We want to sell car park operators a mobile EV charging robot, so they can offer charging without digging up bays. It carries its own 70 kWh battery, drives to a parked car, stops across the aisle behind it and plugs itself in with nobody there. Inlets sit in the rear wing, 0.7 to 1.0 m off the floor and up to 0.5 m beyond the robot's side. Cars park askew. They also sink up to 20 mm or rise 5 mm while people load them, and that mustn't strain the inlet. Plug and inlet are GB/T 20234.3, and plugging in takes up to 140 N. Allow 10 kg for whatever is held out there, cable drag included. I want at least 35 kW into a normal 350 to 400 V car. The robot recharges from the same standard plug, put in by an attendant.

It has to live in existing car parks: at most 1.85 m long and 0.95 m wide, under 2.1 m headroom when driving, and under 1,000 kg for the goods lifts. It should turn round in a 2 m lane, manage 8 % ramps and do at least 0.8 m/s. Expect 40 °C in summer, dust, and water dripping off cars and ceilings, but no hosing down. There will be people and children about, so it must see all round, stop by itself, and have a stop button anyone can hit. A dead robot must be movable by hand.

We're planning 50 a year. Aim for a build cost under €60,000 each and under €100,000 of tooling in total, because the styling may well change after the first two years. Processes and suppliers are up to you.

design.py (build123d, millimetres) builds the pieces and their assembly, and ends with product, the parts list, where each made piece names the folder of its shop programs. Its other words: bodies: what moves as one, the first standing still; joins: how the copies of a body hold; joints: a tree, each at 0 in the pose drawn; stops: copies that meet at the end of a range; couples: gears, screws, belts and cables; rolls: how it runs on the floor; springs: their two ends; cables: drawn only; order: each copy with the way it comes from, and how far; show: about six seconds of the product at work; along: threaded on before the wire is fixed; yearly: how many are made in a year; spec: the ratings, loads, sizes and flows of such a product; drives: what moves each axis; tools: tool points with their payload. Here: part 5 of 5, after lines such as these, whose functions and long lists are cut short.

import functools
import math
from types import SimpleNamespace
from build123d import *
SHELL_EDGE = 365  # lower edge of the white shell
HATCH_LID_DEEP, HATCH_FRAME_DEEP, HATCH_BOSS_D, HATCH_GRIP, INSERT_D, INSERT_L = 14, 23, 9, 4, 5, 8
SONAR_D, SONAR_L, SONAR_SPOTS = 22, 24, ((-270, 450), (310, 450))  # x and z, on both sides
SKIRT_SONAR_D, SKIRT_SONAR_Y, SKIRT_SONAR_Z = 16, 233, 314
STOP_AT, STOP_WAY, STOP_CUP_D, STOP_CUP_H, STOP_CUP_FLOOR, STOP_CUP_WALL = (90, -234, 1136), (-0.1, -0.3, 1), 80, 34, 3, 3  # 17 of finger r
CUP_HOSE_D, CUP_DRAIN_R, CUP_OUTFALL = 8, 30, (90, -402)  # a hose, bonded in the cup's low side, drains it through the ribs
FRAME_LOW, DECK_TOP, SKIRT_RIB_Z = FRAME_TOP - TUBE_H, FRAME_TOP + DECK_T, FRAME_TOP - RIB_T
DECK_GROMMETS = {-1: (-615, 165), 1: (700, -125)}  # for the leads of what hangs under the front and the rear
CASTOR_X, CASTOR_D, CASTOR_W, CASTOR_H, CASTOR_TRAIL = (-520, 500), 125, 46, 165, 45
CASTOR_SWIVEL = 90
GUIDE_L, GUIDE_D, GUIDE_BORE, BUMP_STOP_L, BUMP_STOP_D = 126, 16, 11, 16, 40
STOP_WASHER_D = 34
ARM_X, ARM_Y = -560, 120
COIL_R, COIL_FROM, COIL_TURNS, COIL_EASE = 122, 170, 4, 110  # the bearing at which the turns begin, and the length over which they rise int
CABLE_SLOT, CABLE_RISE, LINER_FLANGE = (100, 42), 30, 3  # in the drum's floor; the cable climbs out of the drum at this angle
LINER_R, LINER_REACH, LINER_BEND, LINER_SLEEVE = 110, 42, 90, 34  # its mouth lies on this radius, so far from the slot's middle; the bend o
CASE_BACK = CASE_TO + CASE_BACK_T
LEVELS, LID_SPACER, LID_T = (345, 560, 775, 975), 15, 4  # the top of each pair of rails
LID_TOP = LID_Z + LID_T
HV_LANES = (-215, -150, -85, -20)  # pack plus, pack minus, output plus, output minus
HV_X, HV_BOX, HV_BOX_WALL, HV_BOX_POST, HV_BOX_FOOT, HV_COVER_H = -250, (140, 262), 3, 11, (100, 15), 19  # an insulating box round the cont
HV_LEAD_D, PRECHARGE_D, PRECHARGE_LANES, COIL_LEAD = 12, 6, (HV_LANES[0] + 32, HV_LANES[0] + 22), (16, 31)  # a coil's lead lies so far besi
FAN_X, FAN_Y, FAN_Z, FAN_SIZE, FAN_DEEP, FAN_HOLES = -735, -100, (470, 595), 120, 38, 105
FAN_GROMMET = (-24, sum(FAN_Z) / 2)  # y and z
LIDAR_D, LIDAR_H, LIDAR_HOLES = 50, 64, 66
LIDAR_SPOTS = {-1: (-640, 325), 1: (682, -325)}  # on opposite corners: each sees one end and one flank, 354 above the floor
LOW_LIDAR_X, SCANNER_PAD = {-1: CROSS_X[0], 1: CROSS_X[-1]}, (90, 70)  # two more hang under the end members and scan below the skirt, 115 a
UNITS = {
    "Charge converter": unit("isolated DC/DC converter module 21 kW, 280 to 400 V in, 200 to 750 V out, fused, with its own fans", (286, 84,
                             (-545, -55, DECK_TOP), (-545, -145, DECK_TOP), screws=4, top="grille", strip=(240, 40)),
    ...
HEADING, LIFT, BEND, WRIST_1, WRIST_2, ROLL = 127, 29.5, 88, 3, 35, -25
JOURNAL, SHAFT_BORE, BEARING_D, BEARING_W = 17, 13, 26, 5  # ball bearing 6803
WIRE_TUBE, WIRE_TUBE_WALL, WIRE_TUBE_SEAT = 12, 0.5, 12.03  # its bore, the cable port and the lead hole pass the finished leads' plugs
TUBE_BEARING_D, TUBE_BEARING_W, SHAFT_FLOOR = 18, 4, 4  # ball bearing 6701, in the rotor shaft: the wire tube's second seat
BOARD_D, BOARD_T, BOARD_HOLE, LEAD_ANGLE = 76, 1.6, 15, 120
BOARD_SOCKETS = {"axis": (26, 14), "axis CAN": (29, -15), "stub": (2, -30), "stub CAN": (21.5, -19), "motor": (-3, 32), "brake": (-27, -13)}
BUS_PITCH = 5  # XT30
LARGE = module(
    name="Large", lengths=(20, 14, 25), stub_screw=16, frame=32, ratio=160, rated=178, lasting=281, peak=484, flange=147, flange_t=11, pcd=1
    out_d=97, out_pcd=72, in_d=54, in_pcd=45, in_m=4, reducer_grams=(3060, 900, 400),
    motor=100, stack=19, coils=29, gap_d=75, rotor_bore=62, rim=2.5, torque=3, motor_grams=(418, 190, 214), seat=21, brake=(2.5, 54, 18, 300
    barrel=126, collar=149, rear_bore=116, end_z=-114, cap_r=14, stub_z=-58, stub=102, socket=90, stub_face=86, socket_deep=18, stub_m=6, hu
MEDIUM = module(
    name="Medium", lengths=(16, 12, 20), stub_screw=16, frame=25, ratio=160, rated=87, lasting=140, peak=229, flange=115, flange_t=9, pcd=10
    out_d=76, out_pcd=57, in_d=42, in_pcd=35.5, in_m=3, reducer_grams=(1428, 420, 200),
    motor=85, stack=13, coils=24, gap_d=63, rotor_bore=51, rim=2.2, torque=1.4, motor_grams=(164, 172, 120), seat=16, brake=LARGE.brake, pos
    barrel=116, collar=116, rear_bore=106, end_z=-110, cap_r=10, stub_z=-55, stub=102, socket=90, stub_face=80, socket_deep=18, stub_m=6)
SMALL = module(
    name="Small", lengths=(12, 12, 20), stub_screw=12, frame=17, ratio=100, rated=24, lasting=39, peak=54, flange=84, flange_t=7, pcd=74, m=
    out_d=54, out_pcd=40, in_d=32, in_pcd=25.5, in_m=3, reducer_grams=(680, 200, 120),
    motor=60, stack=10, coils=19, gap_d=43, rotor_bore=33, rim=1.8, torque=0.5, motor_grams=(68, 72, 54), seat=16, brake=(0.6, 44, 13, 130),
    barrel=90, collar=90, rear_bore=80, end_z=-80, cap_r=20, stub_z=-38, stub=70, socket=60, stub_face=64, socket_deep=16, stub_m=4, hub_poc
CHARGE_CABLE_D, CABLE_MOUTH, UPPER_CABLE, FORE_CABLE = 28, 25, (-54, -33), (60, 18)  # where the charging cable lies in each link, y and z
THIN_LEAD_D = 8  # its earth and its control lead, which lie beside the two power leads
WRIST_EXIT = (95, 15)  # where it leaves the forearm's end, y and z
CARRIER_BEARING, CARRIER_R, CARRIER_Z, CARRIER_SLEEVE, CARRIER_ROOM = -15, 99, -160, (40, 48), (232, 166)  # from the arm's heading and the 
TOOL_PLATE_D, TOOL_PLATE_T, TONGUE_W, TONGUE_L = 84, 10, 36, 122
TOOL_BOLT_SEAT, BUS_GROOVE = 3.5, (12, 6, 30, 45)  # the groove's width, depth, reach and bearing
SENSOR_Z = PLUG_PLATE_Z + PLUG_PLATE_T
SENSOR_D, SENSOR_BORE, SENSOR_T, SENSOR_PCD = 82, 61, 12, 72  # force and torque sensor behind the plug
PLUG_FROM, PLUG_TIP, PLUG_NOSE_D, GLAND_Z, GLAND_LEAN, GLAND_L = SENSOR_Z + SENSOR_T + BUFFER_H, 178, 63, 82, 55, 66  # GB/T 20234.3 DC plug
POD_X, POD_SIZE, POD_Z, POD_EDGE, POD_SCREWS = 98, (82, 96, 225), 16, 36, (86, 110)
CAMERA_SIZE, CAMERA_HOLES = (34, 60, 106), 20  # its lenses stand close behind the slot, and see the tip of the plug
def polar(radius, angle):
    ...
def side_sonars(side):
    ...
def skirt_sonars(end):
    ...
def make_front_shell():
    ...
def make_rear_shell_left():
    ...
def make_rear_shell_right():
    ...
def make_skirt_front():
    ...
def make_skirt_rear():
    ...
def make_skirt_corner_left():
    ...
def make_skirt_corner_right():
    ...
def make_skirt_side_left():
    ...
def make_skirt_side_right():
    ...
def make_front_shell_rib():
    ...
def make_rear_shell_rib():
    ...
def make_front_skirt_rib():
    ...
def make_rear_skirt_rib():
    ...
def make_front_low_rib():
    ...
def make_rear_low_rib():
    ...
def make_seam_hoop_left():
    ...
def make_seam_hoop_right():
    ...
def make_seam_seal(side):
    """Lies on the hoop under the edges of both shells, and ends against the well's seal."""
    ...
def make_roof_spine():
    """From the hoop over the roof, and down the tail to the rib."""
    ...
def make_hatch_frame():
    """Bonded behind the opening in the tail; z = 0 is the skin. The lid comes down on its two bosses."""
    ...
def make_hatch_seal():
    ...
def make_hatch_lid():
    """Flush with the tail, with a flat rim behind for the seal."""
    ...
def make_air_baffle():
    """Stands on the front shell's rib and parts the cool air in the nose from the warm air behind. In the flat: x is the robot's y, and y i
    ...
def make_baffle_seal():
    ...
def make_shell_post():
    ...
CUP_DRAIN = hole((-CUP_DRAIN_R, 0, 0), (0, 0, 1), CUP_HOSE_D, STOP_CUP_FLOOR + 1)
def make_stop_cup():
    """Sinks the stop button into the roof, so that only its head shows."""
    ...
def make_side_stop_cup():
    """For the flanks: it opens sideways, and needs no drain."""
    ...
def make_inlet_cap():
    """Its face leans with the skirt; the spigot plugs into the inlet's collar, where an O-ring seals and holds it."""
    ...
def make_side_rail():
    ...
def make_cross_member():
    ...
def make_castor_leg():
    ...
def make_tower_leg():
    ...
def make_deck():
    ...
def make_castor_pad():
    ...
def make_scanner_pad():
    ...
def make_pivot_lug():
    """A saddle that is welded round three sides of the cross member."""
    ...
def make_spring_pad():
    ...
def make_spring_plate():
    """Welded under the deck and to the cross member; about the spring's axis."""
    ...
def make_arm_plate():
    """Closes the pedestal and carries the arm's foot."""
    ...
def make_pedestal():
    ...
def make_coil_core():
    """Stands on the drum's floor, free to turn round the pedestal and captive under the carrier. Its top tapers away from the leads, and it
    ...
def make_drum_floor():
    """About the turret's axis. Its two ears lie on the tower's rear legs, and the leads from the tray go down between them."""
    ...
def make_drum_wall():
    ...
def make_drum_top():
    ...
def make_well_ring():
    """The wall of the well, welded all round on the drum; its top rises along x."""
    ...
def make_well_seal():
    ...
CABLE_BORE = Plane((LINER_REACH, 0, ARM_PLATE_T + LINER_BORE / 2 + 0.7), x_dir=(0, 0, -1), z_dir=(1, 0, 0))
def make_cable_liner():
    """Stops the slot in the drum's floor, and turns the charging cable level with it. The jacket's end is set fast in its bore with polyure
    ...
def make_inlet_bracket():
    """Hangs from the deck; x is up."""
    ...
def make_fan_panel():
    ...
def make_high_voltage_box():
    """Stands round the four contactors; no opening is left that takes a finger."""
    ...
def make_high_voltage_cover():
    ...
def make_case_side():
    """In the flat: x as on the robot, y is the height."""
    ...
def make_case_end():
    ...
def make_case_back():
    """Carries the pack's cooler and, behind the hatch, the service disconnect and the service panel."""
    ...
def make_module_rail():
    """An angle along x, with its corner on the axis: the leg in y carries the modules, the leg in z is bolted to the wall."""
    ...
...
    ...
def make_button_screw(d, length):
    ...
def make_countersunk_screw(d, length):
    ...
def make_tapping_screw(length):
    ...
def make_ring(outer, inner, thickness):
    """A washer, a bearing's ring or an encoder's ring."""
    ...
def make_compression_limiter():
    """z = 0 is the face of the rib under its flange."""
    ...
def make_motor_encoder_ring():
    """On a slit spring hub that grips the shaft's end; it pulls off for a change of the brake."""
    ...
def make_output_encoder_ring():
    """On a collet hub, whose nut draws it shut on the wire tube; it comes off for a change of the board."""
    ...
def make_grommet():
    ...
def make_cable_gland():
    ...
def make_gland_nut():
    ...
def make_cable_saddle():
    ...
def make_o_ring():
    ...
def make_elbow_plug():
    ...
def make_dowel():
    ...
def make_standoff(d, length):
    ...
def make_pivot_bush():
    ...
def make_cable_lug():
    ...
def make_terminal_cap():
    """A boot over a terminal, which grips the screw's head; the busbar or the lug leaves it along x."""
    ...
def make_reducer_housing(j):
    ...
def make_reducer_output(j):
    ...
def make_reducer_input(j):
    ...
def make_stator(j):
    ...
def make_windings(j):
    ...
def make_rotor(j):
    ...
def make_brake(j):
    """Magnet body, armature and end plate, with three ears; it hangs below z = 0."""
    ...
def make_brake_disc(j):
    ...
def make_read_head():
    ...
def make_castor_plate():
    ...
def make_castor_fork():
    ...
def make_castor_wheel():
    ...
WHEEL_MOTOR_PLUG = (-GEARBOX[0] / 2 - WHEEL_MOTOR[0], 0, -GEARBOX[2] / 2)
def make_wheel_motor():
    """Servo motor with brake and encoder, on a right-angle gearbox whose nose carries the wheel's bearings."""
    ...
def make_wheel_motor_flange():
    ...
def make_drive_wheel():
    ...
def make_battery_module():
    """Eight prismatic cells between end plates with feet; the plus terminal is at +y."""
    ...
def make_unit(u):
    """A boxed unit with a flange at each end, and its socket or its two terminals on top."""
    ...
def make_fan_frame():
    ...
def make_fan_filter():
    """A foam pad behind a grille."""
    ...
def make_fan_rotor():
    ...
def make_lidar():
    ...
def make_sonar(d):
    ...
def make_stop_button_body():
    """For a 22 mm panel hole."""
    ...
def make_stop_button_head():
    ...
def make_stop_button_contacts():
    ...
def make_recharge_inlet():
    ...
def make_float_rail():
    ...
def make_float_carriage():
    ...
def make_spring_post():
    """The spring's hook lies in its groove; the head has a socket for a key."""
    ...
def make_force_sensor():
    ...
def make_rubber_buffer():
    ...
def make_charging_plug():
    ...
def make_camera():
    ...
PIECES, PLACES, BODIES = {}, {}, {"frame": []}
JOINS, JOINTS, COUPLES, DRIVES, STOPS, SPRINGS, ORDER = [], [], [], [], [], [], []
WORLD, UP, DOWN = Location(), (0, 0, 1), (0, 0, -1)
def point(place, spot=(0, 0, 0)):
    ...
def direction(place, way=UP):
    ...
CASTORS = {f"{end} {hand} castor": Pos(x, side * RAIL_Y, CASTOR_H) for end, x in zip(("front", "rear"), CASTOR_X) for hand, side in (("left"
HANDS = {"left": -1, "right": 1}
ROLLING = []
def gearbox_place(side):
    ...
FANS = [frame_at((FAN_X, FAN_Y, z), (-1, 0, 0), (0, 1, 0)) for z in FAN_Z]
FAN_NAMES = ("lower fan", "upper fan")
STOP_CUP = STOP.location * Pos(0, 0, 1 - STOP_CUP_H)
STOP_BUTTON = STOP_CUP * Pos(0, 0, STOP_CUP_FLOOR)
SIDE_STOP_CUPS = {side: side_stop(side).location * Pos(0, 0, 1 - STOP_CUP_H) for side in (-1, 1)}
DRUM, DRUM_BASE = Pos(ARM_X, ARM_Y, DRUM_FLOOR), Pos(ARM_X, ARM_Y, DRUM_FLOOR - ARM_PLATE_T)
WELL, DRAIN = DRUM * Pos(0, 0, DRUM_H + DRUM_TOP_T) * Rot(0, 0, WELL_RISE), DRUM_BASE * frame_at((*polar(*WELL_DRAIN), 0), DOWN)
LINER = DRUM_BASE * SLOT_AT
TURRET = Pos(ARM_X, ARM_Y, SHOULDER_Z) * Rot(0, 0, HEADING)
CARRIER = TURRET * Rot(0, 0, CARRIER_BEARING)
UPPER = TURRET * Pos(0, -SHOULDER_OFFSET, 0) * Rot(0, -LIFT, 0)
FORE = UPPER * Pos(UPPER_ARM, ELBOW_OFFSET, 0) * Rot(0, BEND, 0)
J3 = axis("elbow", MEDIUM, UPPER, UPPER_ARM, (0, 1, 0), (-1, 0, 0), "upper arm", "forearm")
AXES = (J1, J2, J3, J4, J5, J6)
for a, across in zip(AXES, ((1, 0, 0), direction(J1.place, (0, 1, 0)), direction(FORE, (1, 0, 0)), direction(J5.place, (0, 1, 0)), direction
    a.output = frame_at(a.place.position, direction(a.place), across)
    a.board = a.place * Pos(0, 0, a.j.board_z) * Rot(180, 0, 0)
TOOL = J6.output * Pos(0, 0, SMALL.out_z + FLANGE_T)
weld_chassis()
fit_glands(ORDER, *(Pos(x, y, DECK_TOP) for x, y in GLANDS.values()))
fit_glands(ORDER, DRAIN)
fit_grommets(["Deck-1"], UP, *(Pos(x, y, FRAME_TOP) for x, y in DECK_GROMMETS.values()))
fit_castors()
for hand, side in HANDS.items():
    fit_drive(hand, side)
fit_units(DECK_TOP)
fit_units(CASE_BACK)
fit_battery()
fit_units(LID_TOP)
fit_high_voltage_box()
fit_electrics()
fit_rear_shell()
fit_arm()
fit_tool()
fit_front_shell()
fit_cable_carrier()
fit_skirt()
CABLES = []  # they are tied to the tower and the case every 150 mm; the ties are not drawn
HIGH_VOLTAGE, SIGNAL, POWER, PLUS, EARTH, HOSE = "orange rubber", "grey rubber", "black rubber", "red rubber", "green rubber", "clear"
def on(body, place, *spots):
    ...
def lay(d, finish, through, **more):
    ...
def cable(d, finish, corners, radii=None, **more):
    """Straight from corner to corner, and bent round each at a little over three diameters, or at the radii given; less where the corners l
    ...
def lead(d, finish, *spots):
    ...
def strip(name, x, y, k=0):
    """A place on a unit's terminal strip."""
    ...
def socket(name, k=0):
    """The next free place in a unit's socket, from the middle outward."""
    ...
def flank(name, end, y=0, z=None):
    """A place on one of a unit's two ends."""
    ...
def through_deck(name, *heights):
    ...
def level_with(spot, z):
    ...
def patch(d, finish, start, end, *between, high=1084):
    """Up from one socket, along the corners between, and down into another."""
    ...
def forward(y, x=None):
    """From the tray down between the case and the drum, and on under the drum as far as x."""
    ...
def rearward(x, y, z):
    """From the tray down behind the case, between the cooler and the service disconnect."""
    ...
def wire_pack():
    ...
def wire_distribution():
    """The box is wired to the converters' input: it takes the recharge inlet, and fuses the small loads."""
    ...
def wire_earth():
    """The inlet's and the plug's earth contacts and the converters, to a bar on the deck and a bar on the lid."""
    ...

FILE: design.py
def wire_supplies():
    """The arm's 48 V pass two contactors in series; all 24 V loads but the battery master and the service panel pass the load switch."""
    for start, end in ((socket("Motion supply"), socket("Arm contactor")), (socket("Arm contactor"), socket("Arm contactor", 1)), (socket("Arm contactor", 1), socket("Arm controller"))):
        patch(5, PLUS, start, end, high=1092)
    patch(5, POWER, socket("Motion supply"), socket("Arm controller"), high=1092)
    for name in ("Load switch", "Battery master"):
        patch(6, POWER, socket("Control supply"), socket(name), high=1078)
    for name in ("Computer", "Safety controller", "Charge controller", "Router", "Plug supply"):
        patch(5, POWER, socket("Load switch"), socket(name), high=1080)
    patch(5, POWER, socket("Load switch"), flank("Pack cooler", 1, 70), high=1066)
    for fan in FANS:
        start, end = socket("Load switch"), Vector(point(fan, (FAN_SIZE / 2, 0, 20)))
        y, z = FAN_GROMMET[0], FAN_GROMMET[1] + math.copysign(3, end.Z - FAN_GROMMET[1])
        lead(4, POWER, start, level_with(start, 1084), *forward(96, -620), (-712, y, 760), (-712, y, z), (end.X, y, z), (end.X, y, end.Z), end)
    patch(6, POWER, socket("Control supply"), socket("Wake battery"), *rearward(680, -58, 492))
    start, end = socket("Wake battery"), flank("Service panel", -1)
    lead(6, POWER, start, level_with(start, 492), level_with(end, 492), end)
    patch(7, POWER, socket("Wheel servo drive"), socket("Braking resistor"), (-412, 100, 740), high=740)


def to_service_panel(y):
    end = flank("Service panel", -1, -y, 14)
    return [*rearward(CASE_BACK + y, -70, end.Z - 30 - y), level_with(end, end.Z - 30 - y), end]


def wire_controls():
    for a, b in (("Computer", "Router"), ("Computer", "Arm controller"), ("Computer", "Safety controller"), ("Computer", "Charge controller"), ("Computer", "Battery master"),
                 ("Safety controller", "Arm controller"), ("Safety controller", "Battery master"), ("Battery master", "Insulation monitor"), ("Battery master", "Precharge unit"),
                 ("Battery master", "Charge controller"), ("Battery master", "Current sensor"), ("Battery master", "Load switch"), ("Charge controller", "Energy meter"), ("Plug supply", "Energy meter")):
        patch(5, SIGNAL, socket(a), socket(b), high=1088)
    for k in (0, 1):  # one channel to each coil, and back from its mirror contact
        patch(5, SIGNAL, socket("Safety controller"), socket("Arm contactor", k), high=1088)
    beside, high = COIL_LEAD
    for lane in HV_LANES:
        start = socket("Battery master")
        lead(4, SIGNAL, start, level_with(start, 1074), (40, lane + 32, 1074), (-100, lane + 32, 1074), (-130, lane + beside, LID_TOP + high), (HV_X + 28, lane + beside, LID_TOP + high))
    patch(5, SIGNAL, socket("Safety controller"), flank("Service disconnect", 1), high=1076)  # its interlock
    for d, finish, source, name, y in ((8, PLUS, "Motion supply", "Wheel servo drive", 150), (8, POWER, "Motion supply", "Wheel servo drive", 141), (5, SIGNAL, "Safety controller", "Wheel servo drive", 134),
                                       (6, SIGNAL, "Computer", "Wheel servo drive", 128), (5, SIGNAL, "Computer", "Inertial unit", 158), (5, SIGNAL, "Charge controller", "Charge converter", 80)):
        start, end = socket(source), socket(name)
        lead(d, finish, start, level_with(start, 1092), *forward(y), (-440, y, 810), level_with(end, 720), end)
    patch(5, SIGNAL, strip("Charge converter", 25, -7), strip("Charge converter", 25, 7, 1), high=680)
    for finish, name, y in ((POWER, "Arm controller", 10), (SIGNAL, "Safety controller", 24)):
        start = socket(name)
        lead(5, finish, start, level_with(start, 1080), *to_service_panel(y))
    start = socket("Wheel servo drive")
    lead(5, POWER, start, level_with(start, 720), *forward(112)[::-1], (560, 70, 1096), *to_service_panel(38))
    start, end = flank("Service panel", -1, 24, 24), flank("Rescue grip", -1, 0, 24)
    lead(5, SIGNAL, start, level_with(start, 620), level_with(end, 620), end)
    for name, apart in (("Safety controller", -3), ("Computer", 3)):  # each lidar has its safety outputs and its scans
        for end, source in ((-1, forward(88, -615)), (1, rearward(700, -85 + apart, 600))):
            (x, y), (hole_x, hole_y) = LIDAR_SPOTS[end], DECK_GROMMETS[end]
            start, z = socket(name), 322 + apart  # the leads leave on the side that the lidar cannot see
            riser = [(-600, 160, 760), (-600, 245, 420), (-600, 245, z)] if end < 0 else [(655, -125, 500), (655, -125, z)]
            lead(5, SIGNAL, start, level_with(start, 1084), *source, *riser, (x, y + end * 70, z), (x, y + end * LIDAR_D / 2, z))
            start, x, z = socket(name), LOW_LIDAR_X[end], 147 + apart
            lead(5, SIGNAL, start, level_with(start, 1084), *source, (hole_x + apart, hole_y, 480), (hole_x + apart, hole_y, 210), (x, -end * 80, z), (x, -end * LIDAR_D / 2, z))
    for end in (-1, 1):
        for at in skirt_sonars(end):  # they are plugged in at the sensor, and rise where no lidar looks
            start, back, side = socket("Computer"), at.origin - at.z_dir * SONAR_L, math.copysign(1, at.origin.Y)
            riser = (668, side * 180) if end > 0 else (-625 if side > 0 else -668, side * 258)
            lead(4, SIGNAL, start, level_with(start, 1084), (end * 24, side * 270, 1075), (end * 24, side * 325, 990), (end * 645, side * 320, 600), (*riser, 480), (*riser, back.Z),
                 (end * 705, riser[1] - side * 12, back.Z), back - at.z_dir * 20, back)
    for hand, side in HANDS.items():  # power, brake and encoder in one cable, with a loop for the suspension
        start = socket("Wheel servo drive")
        cable(10, POWER, on("frame", WORLD, start, level_with(start, 420), *through_deck(hand, 420, 200), (-410, side * 48, 135))
              + on(f"{hand} swing arm", gearbox_place(side), Vector(WHEEL_MOTOR_PLUG) - (90, 0, 0), WHEEL_MOTOR_PLUG))


def wire_shell():
    """The stop buttons' and the side sonars' leads are taped inside the rear shell, and end in one plug at the service panel. And the two drain hoses."""
    ends = [strip("Service panel", x, 0) for x in (0, -10, 10, -20, 20)]
    lead(5, SIGNAL, point(STOP_BUTTON, (0, 0, -47)), point(STOP_BUTTON, (0, 0, -75)), (170, -180, 1100), (600, -170, 1100), (735, -245, 900), (750, -230, ends[0].Z), ends[0] + (40, 0, 0), ends[0])
    for (side, at), end in zip([(side, at) for side in (-1, 1) for at in side_sonars(side)], ends[1:]):
        back = at.origin - at.z_dir * SONAR_L
        lead(4, SIGNAL, back, back - at.z_dir * 20, (back.X + 60, side * 405, back.Z + 30), (520, side * 400, 500), (700, side * 340, 540), (780, side * 215, 600), (780, -100, 600 + 20 * side),
             (770, end.Y, end.Z), end)
    for side, cup in SIDE_STOP_CUPS.items():  # these leave the contacts toward the tail
        start, end = Vector(point(cup, (0, 19 * side, STOP_CUP_FLOOR - 30))), strip("Service panel", 27 * side, 0)
        lead(5, SIGNAL, start, start + (40, 0, 0), (520, side * 400, 500), (700, side * 340, 540), (780, side * 215, 600), (780, -100, 600 + 20 * side), (770, end.Y, end.Z), end)
    x, y = CUP_OUTFALL
    lead(CUP_HOSE_D, HOSE, point(STOP_CUP, CUP_DRAIN.at), point(STOP_CUP, CUP_DRAIN.at - (0, 0, 30)), (x, -345, 1020), (x, -385, 900), (x, y, 600), (x, y, SHELL_EDGE + 5))
    lead(12, HOSE, point(DRAIN), point(DRAIN, (0, 0, 120)), *through_deck("drain", 700, FRAME_LOW))


def over_board(a, start, end):
    """A turn over the drive board, down into one of its plugs."""
    top = BOARD_T + 24
    return on(a.fixed, a.board, (*start, top), (*end, top), (*end, BOARD_T + 5))


BUS_CORE_D, BUS = 3, ((PLUS, 1), (POWER, -1), (SIGNAL, 0))  # two cores of 2.5 mm2 and the CAN pair: finish, and the pin of the plug


def in_bundle(pin):
    return polar(0.6 * BUS_CORE_D, 120 * pin)


def bus_pin(name, pin):
    return (BOARD_SOCKETS[name][0] + pin * BUS_PITCH / 2, BOARD_SOCKETS[name][1]) if pin else BOARD_SOCKETS[name + " CAN"]


def through_axis(a, pin):
    """From the output's side through the wire tube to the board."""
    x, y = in_bundle(pin)
    return on(a.driven, a.place, (x, y, a.j.out_z)) + over_board(a, (x, -y), bus_pin("axis", pin))


def through_stub(a, pin):
    """From the stub through the port and the board's notch to the board."""
    port, notch, (x, y) = cable_port(a.j), BOARD_NOTCHES[0][2] + 4.5, in_bundle(pin)
    mouth, bend = port.at + port.way * port.depth, port.at + port.way * ((notch - port.at.X) / port.way.X)
    spots = [Vector(mouth.X + 30 * (a is J3), 0, a.j.stub_z), *[mouth] * (a is J3), bend]
    return on(a.fixed, a.place, *(spot + (x, y, -x) for spot in spots)) + over_board(a, (notch + x, -y), bus_pin("stub", pin))


def wire_arm():
    for finish, pin in BUS:
        start, y = socket("Arm controller"), ARM_Y + pin * BUS_CORE_D
        feed = on("frame", WORLD, start, level_with(start, 1084), *forward(y, ARM_X))
        elbow = on("forearm", FORE, (0, 0, pin * BUS_CORE_D))
        groove = TOOL * Pos(0, 0, TOOL_PLATE_T - BUS_GROOVE[1] / 2) * Rot(0, 0, BUS_GROOVE[3])
        camera = (on("tool", TOOL, *((x, y + pin * BUS_CORE_D, TOOL_PLATE_T + 5) for x, y in ((POD_X - CAMERA_SIZE[0] / 2, 13), (52, 13), (39, 17), (25, 22))))
                  + on("tool", groove, (24, pin * BUS_CORE_D, 0), (0, pin * BUS_CORE_D, 0)))
        axes, stubs = [through_axis(a, pin) for a in AXES], [through_stub(a, pin) for a in AXES]
        for way in (feed + axes[0], stubs[0][::-1] + axes[1], stubs[1][::-1] + stubs[2], axes[2][::-1] + elbow + stubs[3], axes[3][::-1] + stubs[4], axes[4][::-1] + stubs[5], camera + axes[5]):
            cable(BUS_CORE_D, finish, way)
    (x, y), z, loop = polar(SENSOR_D / 2, -15), SENSOR_Z + SENSOR_T / 2, POD_X - CAMERA_SIZE[0] / 2 - 11  # the sensor's lead has a hairpin in the pod, for the float
    cable(3, SIGNAL, on("plug", TOOL, (x, y, z)) + on("tool", TOOL, (loop, y, z), (loop, y, z + 50), (loop, -y, z + 50), (loop, -y, z + 26), (loop + 11, -y, z + 26)))
    for a in AXES:
        j, notch = a.j, polar(BOARD_NOTCHES[1][2] + 3, LEAD_ANGLE)
        lead_hole = polar(lead_radius(j), LEAD_ANGLE)
        cable(4, "red rubber", on(a.fixed, a.place, (*lead_hole, j.stator_z - j.end_turns), (*lead_hole, j.back_z - 4), (*notch, j.board_z + 5)) + over_board(a, (notch[0], -notch[1]), BOARD_SOCKETS["motor"]))
        side, brake_lead = polar(j.brake[1] / 2, LEAD_ANGLE + 14), polar(BOARD_D / 2 - 1.5, LEAD_ANGLE)
        cable(2, "blue rubber", on(a.fixed, a.place, (*side, j.back_z - 6), (*brake_lead, j.back_z - 8)) + over_board(a, (brake_lead[0], -brake_lead[1]), BOARD_SOCKETS["brake"]))


CHARGE_CABLE = "DC charging cable 1000 V 125 A: four sheathed continuous-flex leads in a polyurethane jacket"
# Its leads: name, diameter, finish, and where each lies in the jacket, outward and upward
CHARGE_LEADS = [("DC plus, continuous-flex sheathed single core 35 mm2, 1000 V, 105 C, for bends of 7.5 d", HV_LEAD_D, HIGH_VOLTAGE, 0, HV_LEAD_D / 2),
                ("DC minus, continuous-flex sheathed single core 35 mm2, 1000 V, 105 C, for bends of 7.5 d", HV_LEAD_D, HIGH_VOLTAGE, 0, -HV_LEAD_D / 2),
                ("earth, continuous-flex sheathed single core 16 mm2, 105 C, for bends of 7.5 d", THIN_LEAD_D, EARTH, -THIN_LEAD_D, 0),
                ("CAN, pilot, lock, thermistors and 12 V, continuous-flex screened control cable, 105 C, for bends of 7.5 d", THIN_LEAD_D, SIGNAL, THIN_LEAD_D, 0)]
LINER_MOUTH, CARRIER_MOUTH = LINER * CABLE_BORE.location, CARRIER * CARRIER_BORE.location * Pos(0, 0, -CARRIER_SLEEVE[1] / 2)
FEED_SLOPE, FEED_DROP, JACKET_PROUD = 60, 330, 3  # the cable follows the liner's bore down to this slope, and aims so far below the drum; its jacket's end before the liner's mouth
FEED_KNEE = LINER_MOUTH * Pos(0, 0, -LINER_BEND * math.tan(math.radians(FEED_SLOPE / 2))) * Rot(0, -FEED_SLOPE, 0)
COIL_SWEEP = HEADING + CARRIER_BEARING + 360 * COIL_TURNS - COIL_FROM
COIL_ASIDE, EASE_POWER = 300, 2.5  # over how many degrees the end turns draw aside, and the shape of the rise into the carrier


def coil_middle(turned_by):
    """Amid the four leads, so many degrees on from the liner. The lowest turn draws aside to the liner, and the highest to the carrier."""
    start, end = LINER_MOUTH.position, CARRIER_MOUTH.position
    length, climb, share = math.radians(COIL_SWEEP) * COIL_R, end.Z - start.Z, turned_by / COIL_SWEEP
    ramp = (length * math.tan(math.radians(CABLE_RISE)) - climb) / (EASE_POWER * length / COIL_EASE - 1)
    spot = DRUM.position + Vector(polar(COIL_R, COIL_FROM + turned_by))
    for mouth, angle in ((start, 0), (end, COIL_SWEEP)):
        spot += (mouth - DRUM.position - Vector(polar(COIL_R, COIL_FROM + angle))) * math.cos(math.pi / 2 * min(abs(angle - turned_by) / COIL_ASIDE, 1)) ** 2
    return Vector(level_with(spot, start.Z + (climb - ramp) * share + ramp * max(1 - (1 - share) * length / COIL_EASE, 0) ** EASE_POWER))


def way_of(curve, angle):
    return (curve(angle + 0.1) - curve(angle - 0.1)).normalized()


def coil(outward, upward):
    """One lead's turns in the drum, from the liner to the carrier; the lowest stays with the frame. The leads go once round each other, so that all have the same length."""
    def spot(turned_by):
        way = way_of(coil_middle, turned_by)
        out = way.cross(Vector(UP)).normalized().rotate(Axis((0, 0, 0), way), -360 * turned_by / COIL_SWEEP)
        return coil_middle(turned_by) + out * outward + out.cross(way) * upward
    count = COIL_SWEEP // 15
    angles = [COIL_SWEEP * k / count for k in range(count + 1)]  # the turns are drawn at an even pitch, before they settle on each other
    return [("frame" if angle < 330 else "turret", spot(angle), way_of(spot, angle)) for angle in angles]


def wire_plug():
    """The charging cable is fast in the drum's floor, in the turret's carrier and in the forearm's guide. Its leads run unbroken from the meter to the plug, but the jacket is left off
    between liner and carrier, and its two ends there are potted. The leads' turns in the drum take up the turret's turn, so that the loop on the roof goes round with the shoulder and
    never lies in its way. The cable runs on under the link covers, and leaves them in a loop at each joint. No bend is under three diameters in radius, and no turn in the drum under eight."""
    meter = UNITS["Energy meter"]
    (x, y, _), z = meter.spots[0], LID_TOP + CHARGE_CABLE_D / 2 + 0.1
    feed = [
        *on("frame", WORLD, (x, y + meter.size[1] / 2, z), (x, 150, z), (-200, 266, 1020), (-390, 290, 1020)),
        *on("frame", FEED_KNEE, (0, 0, -FEED_DROP), (0, 0, 0)),
        *on("frame", LINER_MOUTH, (0, 0, JACKET_PROUD))]
    cable(CHARGE_CABLE_D, POWER, feed, radii=[150, 150, 150, 100, LINER_BEND], name=CHARGE_CABLE)
    for name, d, finish, *place in CHARGE_LEADS:
        lay(d, finish, coil(*place), name=name)
    corners = [
        *on("turret", CARRIER_MOUTH, (0, 0, 0)),
        *on("turret", CARRIER * CARRIER_BORE.location, (0, 0, 18), (0, 0, 60)),
        *on("turret", TURRET, (74, 70, -111), (-20, 150, -52), (-220, 120, -76), (-160, -180, -70), (-115, -315, -35)),
        *on("upper arm", UPPER, (20, -135, -33), (165, *UPPER_CABLE), (438, *UPPER_CABLE), (590, -190, -40), (640, -225, -215)),
        *on("forearm", FORE * CROOK_BORE.location, (0, 0, -235), (0, 0, 180)),
        *on("forearm", FORE, (85, 210, -120), (-75, 175, -165), (-75, 110, 25), (65, *FORE_CABLE), (396, *FORE_CABLE), (470, *WRIST_EXIT), (600, *WRIST_EXIT)),
        *on("wrist", FORE, (760, 60, 80), (790, -120, 125)),
        *on("plug", TOOL * GLAND.location, (0, 0, GLAND_L + 150), (0, 0, GLAND_L))]
    cable(CHARGE_CABLE_D, POWER, corners, radii=[200] * (len(corners) - 2), name=CHARGE_CABLE)


wire_pack()
wire_distribution()
wire_earth()
wire_supplies()
wire_controls()
wire_shell()
wire_arm()
wire_plug()


def copies(name, piece):
    return [place * piece for place in PLACES[name]]


if __name__ == "__main__":
    assembly = Compound(children=[
        *copies("Side rail", make_side_rail()),  # Side rail
        *copies("Cross member", make_cross_member()),  # Cross member
        *copies("Castor leg", make_castor_leg()),  # Castor leg
        *copies("Castor pad", make_castor_pad()),  # Castor pad
        *copies("Scanner pad", make_scanner_pad()),  # Scanner pad
        *copies("Pivot lug", make_pivot_lug()),  # Pivot lug
        *copies("Spring pad", make_spring_pad()),  # Spring pad
        *copies("Deck", make_deck()),  # Deck
        *copies("Spring plate", make_spring_plate()),  # Spring plate
        *copies("Inlet bracket", make_inlet_bracket()),  # Inlet bracket
        *copies("Tower leg", make_tower_leg()),  # Tower leg
        *copies("Drum floor", make_drum_floor()),  # Drum floor
        *copies("Pedestal", make_pedestal()),  # Pedestal
        *copies("Arm plate", make_arm_plate()),  # Arm plate
        *copies("Drum wall", make_drum_wall()),  # Drum wall
        *copies("Drum top", make_drum_top()),  # Drum top
        *copies("Well ring", make_well_ring()),  # Well ring
        *copies("Case side", make_case_side()),  # Case side
        *copies("Case end", make_case_end()),  # Case end
        *copies("Case back", make_case_back()),  # Case back
        *copies("Castor plate", make_castor_plate()),  # Castor plate
        *copies("Castor fork", make_castor_fork()),  # Castor fork
        *copies("Castor wheel", make_castor_wheel()),  # Castor wheel
        *copies("Swing arm", make_swing_arm()),  # Swing arm
        *copies("Pivot bush", make_pivot_bush()),  # Pivot bush
        *copies("Wheel motor", make_wheel_motor()),  # Wheel motor
        *copies("Wheel motor flange", make_wheel_motor_flange()),  # Wheel motor flange
        *copies("Drive wheel", make_drive_wheel()),  # Drive wheel
        *copies("Spring seat", make_spring_seat()),  # Spring seat
        *copies("Spring guide", make_spring_guide()),  # Spring guide
        *copies("Bump stop", make_ring(BUMP_STOP_D, GUIDE_D - 0.4, BUMP_STOP_L)),  # Bump stop
        *copies("Wheel spring", make_wheel_spring()),  # Wheel spring
        *copies("Pivot pin", make_pivot_pin()),  # Pivot pin
        *copies("Pivot washer", make_ring(30, 8.4, 2)),  # Pivot washer
        *copies("Stop washer", make_ring(STOP_WASHER_D, 11, 3)),  # Stop washer
        *copies("Cable gland", make_cable_gland()),  # Cable gland
        *copies("Gland nut", make_gland_nut()),  # Gland nut
        *copies("Charge converter", make_unit(UNITS["Charge converter"])),  # Charge converter
        *copies("Distribution box", make_unit(UNITS["Distribution box"])),  # Distribution box
        *copies("Earth bar", make_unit(UNITS["Earth bar"])),  # Earth bar
        *copies("Wheel servo drive", make_unit(UNITS["Wheel servo drive"])),  # Wheel servo drive
        *copies("Braking resistor", make_unit(UNITS["Braking resistor"])),  # Braking resistor
        *copies("Inertial unit", make_unit(UNITS["Inertial unit"])),  # Inertial unit
        *copies("Pack vent", make_unit(UNITS["Pack vent"])),  # Pack vent
        *copies("Fire suppressor", make_unit(UNITS["Fire suppressor"])),  # Fire suppressor
        *copies("Wake battery", make_unit(UNITS["Wake battery"])),  # Wake battery
        *copies("Module rail", make_module_rail()),  # Module rail
        *copies("Battery module", make_battery_module()),  # Battery module
        *copies("Busbar", make_busbar()),  # Busbar
        *copies("Cable lug", make_cable_lug()),  # Cable lug
        *copies("Terminal washer", make_ring(18, 8.4, 2)),  # Terminal washer
        *copies("Terminal cap", make_terminal_cap()),  # Terminal cap
        *copies("Standoff M6x15", make_standoff(6, LID_SPACER)),  # Standoff M6x15
        *copies("Case lid", make_case_lid()),  # Case lid
        *copies("Lid seal", make_lid_seal()),  # Lid seal
        *copies("Grommet", make_grommet()),  # Grommet
        *copies("Contactor", make_unit(UNITS["Contactor"])),  # Contactor
        *copies("Precharge unit", make_unit(UNITS["Precharge unit"])),  # Precharge unit
        *copies("Main fuse", make_unit(UNITS["Main fuse"])),  # Main fuse
        *copies("Current sensor", make_unit(UNITS["Current sensor"])),  # Current sensor
        *copies("Service disconnect", make_unit(UNITS["Service disconnect"])),  # Service disconnect
        *copies("Service panel", make_unit(UNITS["Service panel"])),  # Service panel
        *copies("Rescue grip", make_unit(UNITS["Rescue grip"])),  # Rescue grip
        *copies("Pack cooler", make_unit(UNITS["Pack cooler"])),  # Pack cooler
        *copies("Energy meter", make_unit(UNITS["Energy meter"])),  # Energy meter
        *copies("Motion supply", make_unit(UNITS["Motion supply"])),  # Motion supply
        *copies("Control supply", make_unit(UNITS["Control supply"])),  # Control supply
        *copies("Plug supply", make_unit(UNITS["Plug supply"])),  # Plug supply
        *copies("Load switch", make_unit(UNITS["Load switch"])),  # Load switch
        *copies("Arm contactor", make_unit(UNITS["Arm contactor"])),  # Arm contactor
        *copies("Computer", make_unit(UNITS["Computer"])),  # Computer
        *copies("Arm controller", make_unit(UNITS["Arm controller"])),  # Arm controller
        *copies("Router", make_unit(UNITS["Router"])),  # Router
        *copies("Safety controller", make_unit(UNITS["Safety controller"])),  # Safety controller
        *copies("Battery master", make_unit(UNITS["Battery master"])),  # Battery master
        *copies("Charge controller", make_unit(UNITS["Charge controller"])),  # Charge controller
        *copies("Insulation monitor", make_unit(UNITS["Insulation monitor"])),  # Insulation monitor
        *copies("High voltage box", make_high_voltage_box()),  # High voltage box
        *copies("Box insert", make_ring(INSERT_D, 4, -INSERT_L)),  # Box insert
        *copies("High voltage cover", make_high_voltage_cover()),  # High voltage cover
        *copies("Cable saddle", make_cable_saddle()),  # Cable saddle
        *copies("Cable liner", make_cable_liner()),  # Cable liner
        *copies("Coil core", make_coil_core()),  # Coil core
        *copies("Well seal", make_well_seal()),  # Well seal
        *copies("Fan panel", make_fan_panel()),  # Fan panel
        *copies("Fan frame", make_fan_frame()),  # Fan frame
        *copies("Fan rotor", make_fan_rotor()),  # Fan rotor
        *copies("Fan filter", make_fan_filter()),  # Fan filter
        *copies("Lidar", make_lidar()),  # Lidar
        *copies("Recharge inlet", make_recharge_inlet()),  # Recharge inlet
        *copies("Rear shell rib", make_rear_shell_rib()),  # Rear shell rib
        *copies("Compression limiter", make_compression_limiter()),  # Compression limiter
        *copies("Shell post", make_shell_post()),  # Shell post
        *copies("Rear shell left", make_rear_shell_left()),  # Rear shell left
        *copies("Rear shell right", make_rear_shell_right()),  # Rear shell right
        *copies("Roof spine", make_roof_spine()),  # Roof spine
        *copies("Seam hoop left", make_seam_hoop_left()),  # Seam hoop left
        *copies("Seam hoop right", make_seam_hoop_right()),  # Seam hoop right
        *copies("Seam seal left", make_seam_seal(-1)),  # Seam seal left
        *copies("Seam seal right", make_seam_seal(1)),  # Seam seal right
        *copies("Hatch frame", make_hatch_frame()),  # Hatch frame
        *copies("Hatch insert", make_ring(INSERT_D, 4, -INSERT_L)),  # Hatch insert
        *copies("Hatch seal", make_hatch_seal()),  # Hatch seal
        *copies("Hatch lid", make_hatch_lid()),  # Hatch lid
        *copies("Side sonar", make_sonar(SONAR_D)),  # Side sonar
        *copies("Stop cup", make_stop_cup()),  # Stop cup
        *copies("Side stop cup", make_side_stop_cup()),  # Side stop cup
        *copies("Stop button body", make_stop_button_body()),  # Stop button body
        *copies("Stop button head", make_stop_button_head()),  # Stop button head
        *copies("Stop button nut", make_ring(29, 22, 6)),  # Stop button nut
        *copies("Stop button contacts", make_stop_button_contacts()),  # Stop button contacts
        *copies("Arm foot", make_arm_foot()),  # Arm foot
        *copies("Large reducer housing", make_reducer_housing(LARGE)),  # Large reducer housing
        *copies("Large reducer output", make_reducer_output(LARGE)),  # Large reducer output
        *copies("Large reducer input", make_reducer_input(LARGE)),  # Large reducer input
        *copies("Large rotor shaft", make_rotor_shaft(LARGE)),  # Large rotor shaft
        *copies("Large rotor", make_rotor(LARGE)),  # Large rotor
        *copies("Bearing inner ring", make_ring(19.9, JOURNAL, BEARING_W)),  # Bearing inner ring
        *copies("Bearing outer ring", make_ring(BEARING_D, 20.1, BEARING_W)),  # Bearing outer ring
        *copies("Tube bearing inner ring", make_ring(14.9, WIRE_TUBE + 0.02, TUBE_BEARING_W)),  # Tube bearing inner ring
        *copies("Tube bearing outer ring", make_ring(TUBE_BEARING_D, 15.1, TUBE_BEARING_W)),  # Tube bearing outer ring
        *copies("Drive board", make_drive_board()),  # Drive board
        *copies("Encoder read head", make_read_head()),  # Encoder read head
        *copies("Large joint housing", make_joint_housing(LARGE)),  # Large joint housing
        *copies("Large stator", make_stator(LARGE)),  # Large stator
        *copies("Large windings", make_windings(LARGE)),  # Large windings
        *copies("Large brake", make_brake(LARGE)),  # Large brake
        *copies("Large brake disc", make_brake_disc(LARGE)),  # Large brake disc
        *copies("Standoff M3x25", make_standoff(3, 25)),  # Standoff M3x25
        *copies("Motor encoder ring", make_motor_encoder_ring()),  # Motor encoder ring
        *copies("Standoff M3x20", make_standoff(3, 20)),  # Standoff M3x20
        *copies("Large output hub", make_output_hub(LARGE)),  # Large output hub
        *copies("Large wire tube", make_wire_tube(LARGE)),  # Large wire tube
        *copies("Output encoder ring", make_output_encoder_ring()),  # Output encoder ring
        *copies("Large cap gasket", make_cap_gasket(LARGE)),  # Large cap gasket
        *copies("Large joint cap", make_joint_cap(LARGE)),  # Large joint cap
        *copies("Medium reducer housing", make_reducer_housing(MEDIUM)),  # Medium reducer housing
        *copies("Medium reducer output", make_reducer_output(MEDIUM)),  # Medium reducer output
        *copies("Medium reducer input", make_reducer_input(MEDIUM)),  # Medium reducer input
        *copies("Medium rotor shaft", make_rotor_shaft(MEDIUM)),  # Medium rotor shaft
        *copies("Medium rotor", make_rotor(MEDIUM)),  # Medium rotor
        *copies("Medium joint housing", make_joint_housing(MEDIUM)),  # Medium joint housing
        *copies("Medium stator", make_stator(MEDIUM)),  # Medium stator
        *copies("Medium windings", make_windings(MEDIUM)),  # Medium windings
        *copies("Elbow", make_elbow()),  # Elbow
        *copies("Medium wire tube", make_wire_tube(MEDIUM)),  # Medium wire tube
        *copies("Medium cap gasket", make_cap_gasket(MEDIUM)),  # Medium cap gasket

        *copies("Medium joint cap", make_joint_cap(MEDIUM)),  # Medium joint cap
        *copies("Upper arm tube", make_upper_arm_tube()),  # Upper arm tube
        *copies("Shoulder rib", make_shoulder_rib()),  # Shoulder rib
        *copies("Upper elbow rib", make_upper_elbow_rib()),  # Upper elbow rib
        *copies("Upper arm top cover", make_upper_arm_top_cover()),  # Upper arm top cover
        *copies("Upper arm bottom cover", make_upper_arm_bottom_cover()),  # Upper arm bottom cover
        *copies("Turret cover left", make_turret_cover_left()),  # Turret cover left
        *copies("Turret cover right", make_turret_cover_right()),  # Turret cover right
        *copies("Cable carrier", make_cable_carrier()),  # Cable carrier
        *copies("Forearm tube", make_forearm_tube()),  # Forearm tube
        *copies("Lower elbow rib", make_lower_elbow_rib()),  # Lower elbow rib
        *copies("Wrist rib", make_wrist_rib()),  # Wrist rib
        *copies("Small reducer housing", make_reducer_housing(SMALL)),  # Small reducer housing
        *copies("Small reducer output", make_reducer_output(SMALL)),  # Small reducer output
        *copies("Small reducer input", make_reducer_input(SMALL)),  # Small reducer input
        *copies("Small rotor shaft", make_rotor_shaft(SMALL)),  # Small rotor shaft
        *copies("Small rotor", make_rotor(SMALL)),  # Small rotor
        *copies("Small joint housing", make_joint_housing(SMALL)),  # Small joint housing
        *copies("Small stator", make_stator(SMALL)),  # Small stator
        *copies("Small windings", make_windings(SMALL)),  # Small windings
        *copies("Small brake", make_brake(SMALL)),  # Small brake
        *copies("Small brake disc", make_brake_disc(SMALL)),  # Small brake disc
        *copies("Small output hub", make_output_hub(SMALL)),  # Small output hub
        *copies("Small wire tube", make_wire_tube(SMALL)),  # Small wire tube
        *copies("Small cap gasket", make_cap_gasket(SMALL)),  # Small cap gasket
        *copies("Small joint cap", make_joint_cap(SMALL)),  # Small joint cap
        *copies("Wrist sleeve", make_wrist_sleeve()),  # Wrist sleeve
        *copies("Tool flange", make_tool_flange()),  # Tool flange
        *copies("Elbow plug", make_elbow_plug()),  # Elbow plug
        *copies("Forearm top cover", make_forearm_top_cover()),  # Forearm top cover
        *copies("Forearm bottom cover", make_forearm_bottom_cover()),  # Forearm bottom cover
        *copies("Cable guide", make_cable_guide()),  # Cable guide
        *copies("Pilot ring", make_pilot_ring()),  # Pilot ring
        *copies("Flange dowel", make_dowel()),  # Flange dowel
        *copies("Tool plate", make_tool_plate()),  # Tool plate
        *copies("Camera", make_camera()),  # Camera
        *copies("Float rail", make_float_rail()),  # Float rail
        *copies("Float carriage", make_float_carriage()),  # Float carriage
        *copies("Spring post", make_spring_post()),  # Spring post
        *copies("Plug plate", make_plug_plate()),  # Plug plate
        *copies("Float spring", make_float_spring()),  # Float spring
        *copies("Force sensor", make_force_sensor()),  # Force sensor
        *copies("Plug buffer", make_rubber_buffer()),  # Plug buffer
        *copies("Charging plug", make_charging_plug()),  # Charging plug
        *copies("Camera pod left", make_camera_pod_left()),  # Camera pod left
        *copies("Camera pod right", make_camera_pod_right()),  # Camera pod right
        *copies("Plug holder left", make_plug_holder_left()),  # Plug holder left
        *copies("Plug holder right", make_plug_holder_right()),  # Plug holder right
        *copies("Plug hood", make_plug_hood()),  # Plug hood
        *copies("Front shell rib", make_front_shell_rib()),  # Front shell rib
        *copies("Air baffle", make_air_baffle()),  # Air baffle
        *copies("Baffle seal", make_baffle_seal()),  # Baffle seal
        *copies("Front shell", make_front_shell()),  # Front shell
        *copies("Front skirt rib", make_front_skirt_rib()),  # Front skirt rib
        *copies("Skirt front", make_skirt_front()),  # Skirt front
        *copies("Front low rib", make_front_low_rib()),  # Front low rib
        *copies("Skirt sonar", make_sonar(SKIRT_SONAR_D)),  # Skirt sonar
        *copies("Skirt corner left", make_skirt_corner_left()),  # Skirt corner left
        *copies("Skirt corner right", make_skirt_corner_right()),  # Skirt corner right
        *copies("Rear skirt rib", make_rear_skirt_rib()),  # Rear skirt rib
        *copies("Skirt rear", make_skirt_rear()),  # Skirt rear
        *copies("Rear low rib", make_rear_low_rib()),  # Rear low rib
        *copies("Skirt side left", make_skirt_side_left()),  # Skirt side left
        *copies("Skirt side right", make_skirt_side_right()),  # Skirt side right
        *copies("Inlet cap", make_inlet_cap()),  # Inlet cap
        *copies("O ring", make_o_ring()),  # O ring
        *copies("Button screw M3x8, nylon patch", make_button_screw(3, 8)),  # Button screw M3x8, nylon patch
        *copies("Button screw M4x10, nylon patch", make_button_screw(4, 10)),  # Button screw M4x10, nylon patch
        *copies("Button screw M4x16, nylon patch", make_button_screw(4, 16)),  # Button screw M4x16, nylon patch
        *copies("Button screw M6x8, thread lock", make_button_screw(6, 8)),  # Button screw M6x8, thread lock
        *copies("Button screw M6x10, thread lock", make_button_screw(6, 10)),  # Button screw M6x10, thread lock
        *copies("Button screw M6x20, nylon patch", make_button_screw(6, 20)),  # Button screw M6x20, nylon patch
        *copies("Cap screw M3x8, thread lock", make_cap_screw(3, 8)),  # Cap screw M3x8, thread lock
        *copies("Cap screw M3x10, thread lock", make_cap_screw(3, 10)),  # Cap screw M3x10, thread lock
        *copies("Cap screw M3x12, thread lock", make_cap_screw(3, 12)),  # Cap screw M3x12, thread lock
        *copies("Cap screw M3x20, thread lock", make_cap_screw(3, 20)),  # Cap screw M3x20, thread lock
        *copies("Cap screw M4x6, thread lock", make_cap_screw(4, 6)),  # Cap screw M4x6, thread lock
        *copies("Cap screw M4x8, thread lock", make_cap_screw(4, 8)),  # Cap screw M4x8, thread lock
        *copies("Cap screw M4x12, thread lock", make_cap_screw(4, 12)),  # Cap screw M4x12, thread lock
        *copies("Cap screw M4x16, thread lock", make_cap_screw(4, 16)),  # Cap screw M4x16, thread lock
        *copies("Cap screw M4x25, nylon patch", make_cap_screw(4, 25)),  # Cap screw M4x25, nylon patch
        *copies("Cap screw M4x25, thread lock", make_cap_screw(4, 25)),  # Cap screw M4x25, thread lock
        *copies("Cap screw M4x50, nylon patch", make_cap_screw(4, 50)),  # Cap screw M4x50, nylon patch
        *copies("Cap screw M5x10, nylon patch", make_cap_screw(5, 10)),  # Cap screw M5x10, nylon patch
        *copies("Cap screw M5x14, thread lock", make_cap_screw(5, 14)),  # Cap screw M5x14, thread lock
        *copies("Cap screw M5x20, thread lock", make_cap_screw(5, 20)),  # Cap screw M5x20, thread lock
        *copies("Cap screw M6x16, thread lock", make_cap_screw(6, 16)),  # Cap screw M6x16, thread lock
        *copies("Cap screw M6x20, thread lock", make_cap_screw(6, 20)),  # Cap screw M6x20, thread lock
        *copies("Cap screw M6x25, nylon patch", make_cap_screw(6, 25)),  # Cap screw M6x25, nylon patch
        *copies("Cap screw M8x12, thread lock", make_cap_screw(8, 12)),  # Cap screw M8x12, thread lock
        *copies("Cap screw M8x16", make_cap_screw(8, 16)),  # Cap screw M8x16
        *copies("Cap screw M8x25, thread lock", make_cap_screw(8, 25)),  # Cap screw M8x25, thread lock
        *copies("Cap screw M8x30, thread lock", make_cap_screw(8, 30)),  # Cap screw M8x30, thread lock
        *copies("Cap screw M8x50, thread lock", make_cap_screw(8, 50)),  # Cap screw M8x50, thread lock
        *copies("Cap screw M10x16, thread lock", make_cap_screw(10, 16)),  # Cap screw M10x16, thread lock
        *copies("Cap screw M10x25, thread lock", make_cap_screw(10, 25)),  # Cap screw M10x25, thread lock
        *copies("Cap screw M10x140, thread lock", make_cap_screw(10, 140)),  # Cap screw M10x140, thread lock
        *copies("Countersunk screw M4x12, thread lock", make_countersunk_screw(4, 12)),  # Countersunk screw M4x12, thread lock
        *copies("Countersunk screw M6x16, thread lock", make_countersunk_screw(6, 16)),  # Countersunk screw M6x16, thread lock
        *copies("Cover screw", make_tapping_screw(13)),  # Cover screw
        *copies("Guide screw", make_tapping_screw(19)),  # Guide screw
    ])

ARM_JOINTS = [a.name for a in AXES]
PLUGGED_IN = dict.fromkeys(ARM_JOINTS, 0)
WITHDRAWN = dict(zip(ARM_JOINTS, (6, 0, -6.5, 10, 5.5, 4.5)))  # the plug 110 back along its own axis
STOWED = dict(zip(ARM_JOINTS, (-HEADING, 50, 30, -40, -WRIST_2, -27)))
TRIP = 600


def castors(swivel, rolled):
    return {**dict.fromkeys(CASTORS, swivel), **{name + " wheel": -round(math.degrees(2 * rolled / CASTOR_D)) for name in CASTORS}}


product = {
    "name": "Mobile EV charging robot",
    "yearly": 50,
    "pieces": PIECES,
    "bodies": BODIES,
    "joins": JOINS,
    "joints": JOINTS,
    "couples": COUPLES,
    "drives": DRIVES,
    "stops": STOPS,
    "springs": SPRINGS,
    "rolls": {"along": [1, 0, 0], "wheels": ROLLING},
    "tools": [{"on": "Tool flange-1", "at": point(TOOL), "payload_kg": 10}],
    # Rails, with their sources:
    #   Pack, 350 V 130 A: twelve modules in series, parted by the fused service disconnect behind the hatch; then the main fuse in the plus, the current sensor in the minus, and two
    #   contactors with precharge; 35 mm2. Discharge and recharge both pass the sensor, so the battery master counts the charge and opens the contactors above 150 A.
    #   Output, 200 to 750 V, 125 A and 42 kW at most: both charge converters, through two more contactors and the energy meter, on the 28 mm cable to the plug.
    #   Recharge, 125 A: the inlet's two cores, through the distribution box's contactors and fuse, to the pack's side of the converters; the inlet is dead until they close.
    #   Motion, 48 V 62 A: the motion supply, on a fused two-core lead from the box, feeds the wheel servo drive (40 A lasting, 50 A at full torque and speed) on two cores of 16 mm2,
    #   and, through the two arm contactors in series, the arm controller on two of 6 mm2. The arm stands still while the wheels run.
    #   Above 53 V the wheel drive's chopper puts the braking resistor on the rail: it takes 2.3 kW, against 2 kW of the hardest stop, and 800 W for good, against 590 W down a 10 % ramp.
    #   Control, 24 V 25 A: the control supply, fed likewise and backed by the wake battery, feeds the battery master and the load switch. That feeds the other controllers with their
    #   sensors, the plug supply (12 V), and by pulse width the fans and the pack's cooler. These run only by temperature and with the contactors closed; after ten minutes with them
    #   open it drops all its loads, and at once when the wake battery is down to 30 %. The key switch wakes it.
    #   Rescue: with the pack dead, the key switch chooses the brakes and the rescue grip lifts them from the wake battery for as long as it is held. The wheels' brakes get 24 V past the
    #   dead drive, with the windings open, so that 175 N push the robot on the level, the grip in one hand. The arm gets 48 V 3 A, and is moved by hand with its windings shorted.
    # Drives and inputs:
    #   Wheel motors, their brakes and encoders: the wheel servo drive, one 10 mm cable each. The computer sends it speeds and reads its odometry over CANopen.
    #   Arm, 8 A lasting and 15 A at the peak, fused at 20 A: two cores of 2.5 mm2 with XT30 plugs (15 A lasting, 30 A peak) and a CAN pair run from the arm controller through each
    #   hollow shaft, from board to board, and on to the camera and the force sensor.
    #   Each board drives its motor (4 mm lead, MR30 plug, 12 A at most) and its brake (2 mm lead, 24 V by pulse width, through two switches in series that it tests at each stop),
    #   and carries both encoders' read heads.
    #   Stop buttons (all three in series), disconnect's interlock, side sonars and the four lidars' safety outputs: the safety controller. It slows the wheels at 2.3 m/s2 at most; then its relays, with no other
    #   software between, open the wheel drive's torque-off inputs and both arm contactors, whose mirror contacts it reads, so that all motors are dead and all brakes fall.
    #   The stop buttons and the interlock also cut the supply of the four high-voltage contactors' coils. The arm moves only while the lidars' fields round it are clear;
    #   while it stands, the plug's float follows the car.
    #   The lidars' scans and the router (Ethernet), skirt sonars and inertial unit: the computer. Computer, charge controller, load switch and current sensor share a CAN bus with the
    #   battery master, which has the cell boards, the four contactors' coils, the precharge, the insulation monitor, and the fire suppressor's trigger.
    "cables": CABLES,
    "order": ORDER,
    "show": [{"move": {**WITHDRAWN, **dict.fromkeys(FAN_NAMES, 720)}, "seconds": 0.6},
             {"move": {**STOWED, **castors(-CASTOR_SWIVEL, 0)}, "seconds": 1.5},
             {"move": {"roll": TRIP, **castors(-CASTOR_SWIVEL, TRIP)}, "seconds": 0.9},
             {"move": castors(CASTOR_SWIVEL, TRIP), "seconds": 0.3},
             {"move": {"roll": 0, **castors(CASTOR_SWIVEL, 2 * TRIP)}, "seconds": 0.9},
             {"move": {**WITHDRAWN, **castors(0, 2 * TRIP)}, "seconds": 1.5},
             {"move": {**PLUGGED_IN, **dict.fromkeys(FAN_NAMES, 1440)}, "seconds": 0.7}],
    "spec": {"grams": 850000, "volts": 350, "mates": [["Tool flange-1", "PCD 50"]],
             "loads": [{"on": "Charging plug-1", "newtons": 140, "way": direction(TOOL, DOWN), "at": point(TOOL, (0, 0, PLUG_TIP))}]},  # plugging in, by GB/T 20234.1
}
